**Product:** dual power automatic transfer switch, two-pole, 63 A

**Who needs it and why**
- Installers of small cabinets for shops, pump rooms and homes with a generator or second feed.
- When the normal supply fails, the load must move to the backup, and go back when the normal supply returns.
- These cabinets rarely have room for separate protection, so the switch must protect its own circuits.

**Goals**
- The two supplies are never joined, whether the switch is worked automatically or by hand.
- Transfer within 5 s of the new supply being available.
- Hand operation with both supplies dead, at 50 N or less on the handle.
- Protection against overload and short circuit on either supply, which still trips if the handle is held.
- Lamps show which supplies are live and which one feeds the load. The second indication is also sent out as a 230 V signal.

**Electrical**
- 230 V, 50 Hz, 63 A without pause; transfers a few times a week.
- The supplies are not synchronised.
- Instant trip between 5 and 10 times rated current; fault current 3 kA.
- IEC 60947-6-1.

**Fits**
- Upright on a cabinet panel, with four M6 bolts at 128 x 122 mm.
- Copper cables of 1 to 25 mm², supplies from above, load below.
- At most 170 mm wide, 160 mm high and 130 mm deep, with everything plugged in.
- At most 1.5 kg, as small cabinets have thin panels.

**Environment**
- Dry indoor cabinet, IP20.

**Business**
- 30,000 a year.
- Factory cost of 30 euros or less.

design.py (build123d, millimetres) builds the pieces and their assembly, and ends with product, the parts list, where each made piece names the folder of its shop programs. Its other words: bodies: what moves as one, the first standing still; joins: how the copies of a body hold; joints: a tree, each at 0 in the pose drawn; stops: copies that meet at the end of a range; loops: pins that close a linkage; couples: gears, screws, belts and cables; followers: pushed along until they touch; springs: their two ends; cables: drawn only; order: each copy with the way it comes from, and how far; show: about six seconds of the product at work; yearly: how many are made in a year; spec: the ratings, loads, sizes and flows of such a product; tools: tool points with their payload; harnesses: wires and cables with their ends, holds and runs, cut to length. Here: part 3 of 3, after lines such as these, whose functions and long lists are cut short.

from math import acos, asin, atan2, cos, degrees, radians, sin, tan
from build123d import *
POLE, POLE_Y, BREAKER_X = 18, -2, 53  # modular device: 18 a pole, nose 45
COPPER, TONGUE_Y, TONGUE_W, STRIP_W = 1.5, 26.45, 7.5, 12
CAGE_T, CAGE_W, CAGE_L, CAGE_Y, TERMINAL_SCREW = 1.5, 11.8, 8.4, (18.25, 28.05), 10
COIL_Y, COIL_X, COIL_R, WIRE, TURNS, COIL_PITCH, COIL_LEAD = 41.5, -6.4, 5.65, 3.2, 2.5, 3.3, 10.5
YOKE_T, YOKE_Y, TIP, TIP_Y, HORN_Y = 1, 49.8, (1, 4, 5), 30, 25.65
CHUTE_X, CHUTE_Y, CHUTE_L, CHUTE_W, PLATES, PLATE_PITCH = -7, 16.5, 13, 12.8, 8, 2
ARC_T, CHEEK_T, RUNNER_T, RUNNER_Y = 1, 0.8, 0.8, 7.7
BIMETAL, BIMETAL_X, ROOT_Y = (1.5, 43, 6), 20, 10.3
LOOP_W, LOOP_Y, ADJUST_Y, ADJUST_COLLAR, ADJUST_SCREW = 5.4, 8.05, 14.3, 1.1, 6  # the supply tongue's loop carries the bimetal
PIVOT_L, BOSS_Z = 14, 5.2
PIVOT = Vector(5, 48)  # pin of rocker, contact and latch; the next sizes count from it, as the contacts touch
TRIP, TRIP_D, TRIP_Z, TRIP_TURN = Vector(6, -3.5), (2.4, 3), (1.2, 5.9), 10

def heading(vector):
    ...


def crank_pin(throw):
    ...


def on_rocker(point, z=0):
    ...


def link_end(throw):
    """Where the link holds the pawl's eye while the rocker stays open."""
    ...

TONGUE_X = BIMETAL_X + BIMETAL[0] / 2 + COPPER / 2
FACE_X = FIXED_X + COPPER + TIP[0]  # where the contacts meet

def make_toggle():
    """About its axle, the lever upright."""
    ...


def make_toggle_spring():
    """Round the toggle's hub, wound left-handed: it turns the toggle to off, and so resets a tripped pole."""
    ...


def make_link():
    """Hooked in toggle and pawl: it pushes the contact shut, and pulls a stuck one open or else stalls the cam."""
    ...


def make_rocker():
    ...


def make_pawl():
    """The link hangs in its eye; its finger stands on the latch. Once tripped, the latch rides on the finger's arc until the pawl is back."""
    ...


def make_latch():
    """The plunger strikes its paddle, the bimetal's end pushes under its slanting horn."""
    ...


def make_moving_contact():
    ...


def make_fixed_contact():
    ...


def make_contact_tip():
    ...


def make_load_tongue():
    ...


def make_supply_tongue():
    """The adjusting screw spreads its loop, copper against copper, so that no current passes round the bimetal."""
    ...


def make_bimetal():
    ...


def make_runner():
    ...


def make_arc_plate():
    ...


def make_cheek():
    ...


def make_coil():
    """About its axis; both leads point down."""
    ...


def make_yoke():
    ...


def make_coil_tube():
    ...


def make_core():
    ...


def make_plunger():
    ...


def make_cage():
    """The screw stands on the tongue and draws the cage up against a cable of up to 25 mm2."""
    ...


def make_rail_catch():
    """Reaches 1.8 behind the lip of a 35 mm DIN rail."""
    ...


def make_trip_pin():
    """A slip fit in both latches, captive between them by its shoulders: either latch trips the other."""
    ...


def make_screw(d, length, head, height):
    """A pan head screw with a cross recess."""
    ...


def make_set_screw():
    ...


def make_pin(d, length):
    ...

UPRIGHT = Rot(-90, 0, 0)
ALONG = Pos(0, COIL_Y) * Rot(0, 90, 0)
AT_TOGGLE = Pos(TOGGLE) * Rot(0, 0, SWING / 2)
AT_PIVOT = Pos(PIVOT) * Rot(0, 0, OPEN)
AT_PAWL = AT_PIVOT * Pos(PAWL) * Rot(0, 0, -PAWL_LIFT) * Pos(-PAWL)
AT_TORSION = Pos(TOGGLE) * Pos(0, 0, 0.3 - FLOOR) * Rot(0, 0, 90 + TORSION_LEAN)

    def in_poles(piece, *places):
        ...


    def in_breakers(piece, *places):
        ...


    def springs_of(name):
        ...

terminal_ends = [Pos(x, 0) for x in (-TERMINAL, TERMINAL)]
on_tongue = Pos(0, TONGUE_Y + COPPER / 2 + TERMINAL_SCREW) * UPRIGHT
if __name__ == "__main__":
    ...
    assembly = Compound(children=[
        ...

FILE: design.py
        *in_breakers(make_trip_pin(), Pos(on_rocker(TRIP, -POLE / 2))),  # Trip pin
        *in_poles(make_toggle(), AT_TOGGLE),  # Toggle
        *in_poles(make_toggle_spring(), AT_TORSION),  # Toggle spring
        *in_poles(make_link(), Pos(crank_pin(0)) * Rot(0, 0, heading(link_end(0) - crank_pin(0)))),  # Link
        *in_poles(make_pin(2, PIVOT_L), Pos(PIVOT) * Pos(0, 0, -PIVOT_L / 2)),  # Pivot pin
        *in_poles(make_rocker(), AT_PIVOT),  # Rocker
        *in_poles(make_pawl(), AT_PAWL),  # Pawl
        *in_poles(make_latch(), AT_PIVOT),  # Latch
        *in_poles(make_moving_contact(), AT_PIVOT),  # Moving contact
        *in_poles(make_fixed_contact()),  # Fixed contact
        *in_poles(make_contact_tip(), Pos(FACE_X - TIP[0] / 2, TIP_Y)),  # Contact tip
        *in_poles(make_coil(), Pos(COIL_X, COIL_Y) * Rot(0, -90, 0)),  # Coil
        *in_poles(make_yoke()),  # Yoke
        *in_poles(make_coil_tube(), ALONG),  # Coil tube
        *in_poles(make_core(), ALONG),  # Core
        *in_poles(make_plunger(), ALONG),  # Plunger
        *in_poles(make_load_tongue()),  # Load tongue
        *in_poles(make_supply_tongue()),  # Supply tongue
        *in_poles(make_bimetal(), Pos(BIMETAL_X, ROOT_Y, 0.5)),  # Bimetal
        *in_poles(make_runner()),  # Runner
        *in_poles(make_set_screw(), Pos(TONGUE_X + COPPER / 2 + ADJUST_SCREW, ADJUST_Y) * Rot(0, 90, 0)),  # Adjusting screw
        *in_poles(make_arc_plate(), *[Pos(CHUTE_X, CHUTE_Y + (n - (PLATES - 1) / 2) * PLATE_PITCH) * UPRIGHT for n in range(PLATES)]),  # Arc plate
        *in_poles(make_cheek(), *[Pos(CHUTE_X, CHUTE_Y, z * (CHUTE_W + CHEEK_T) / 2) for z in (-1, 1)]),  # Cheek
        *in_poles(make_cage(), *terminal_ends),  # Cage
        *in_poles(make_screw(5, TERMINAL_SCREW, 9.5, 3.7), *[end * on_tongue for end in terminal_ends]),  # Terminal screw
        *in_poles(make_rail_catch()),  # Rail catch
        *springs_of("Return spring"),  # Return spring
        *springs_of("Contact spring"),  # Contact spring
        *springs_of("Latch spring"),  # Latch spring
        *springs_of("Plunger spring"),  # Plunger spring
        *springs_of("Catch spring"),  # Catch spring
    ])
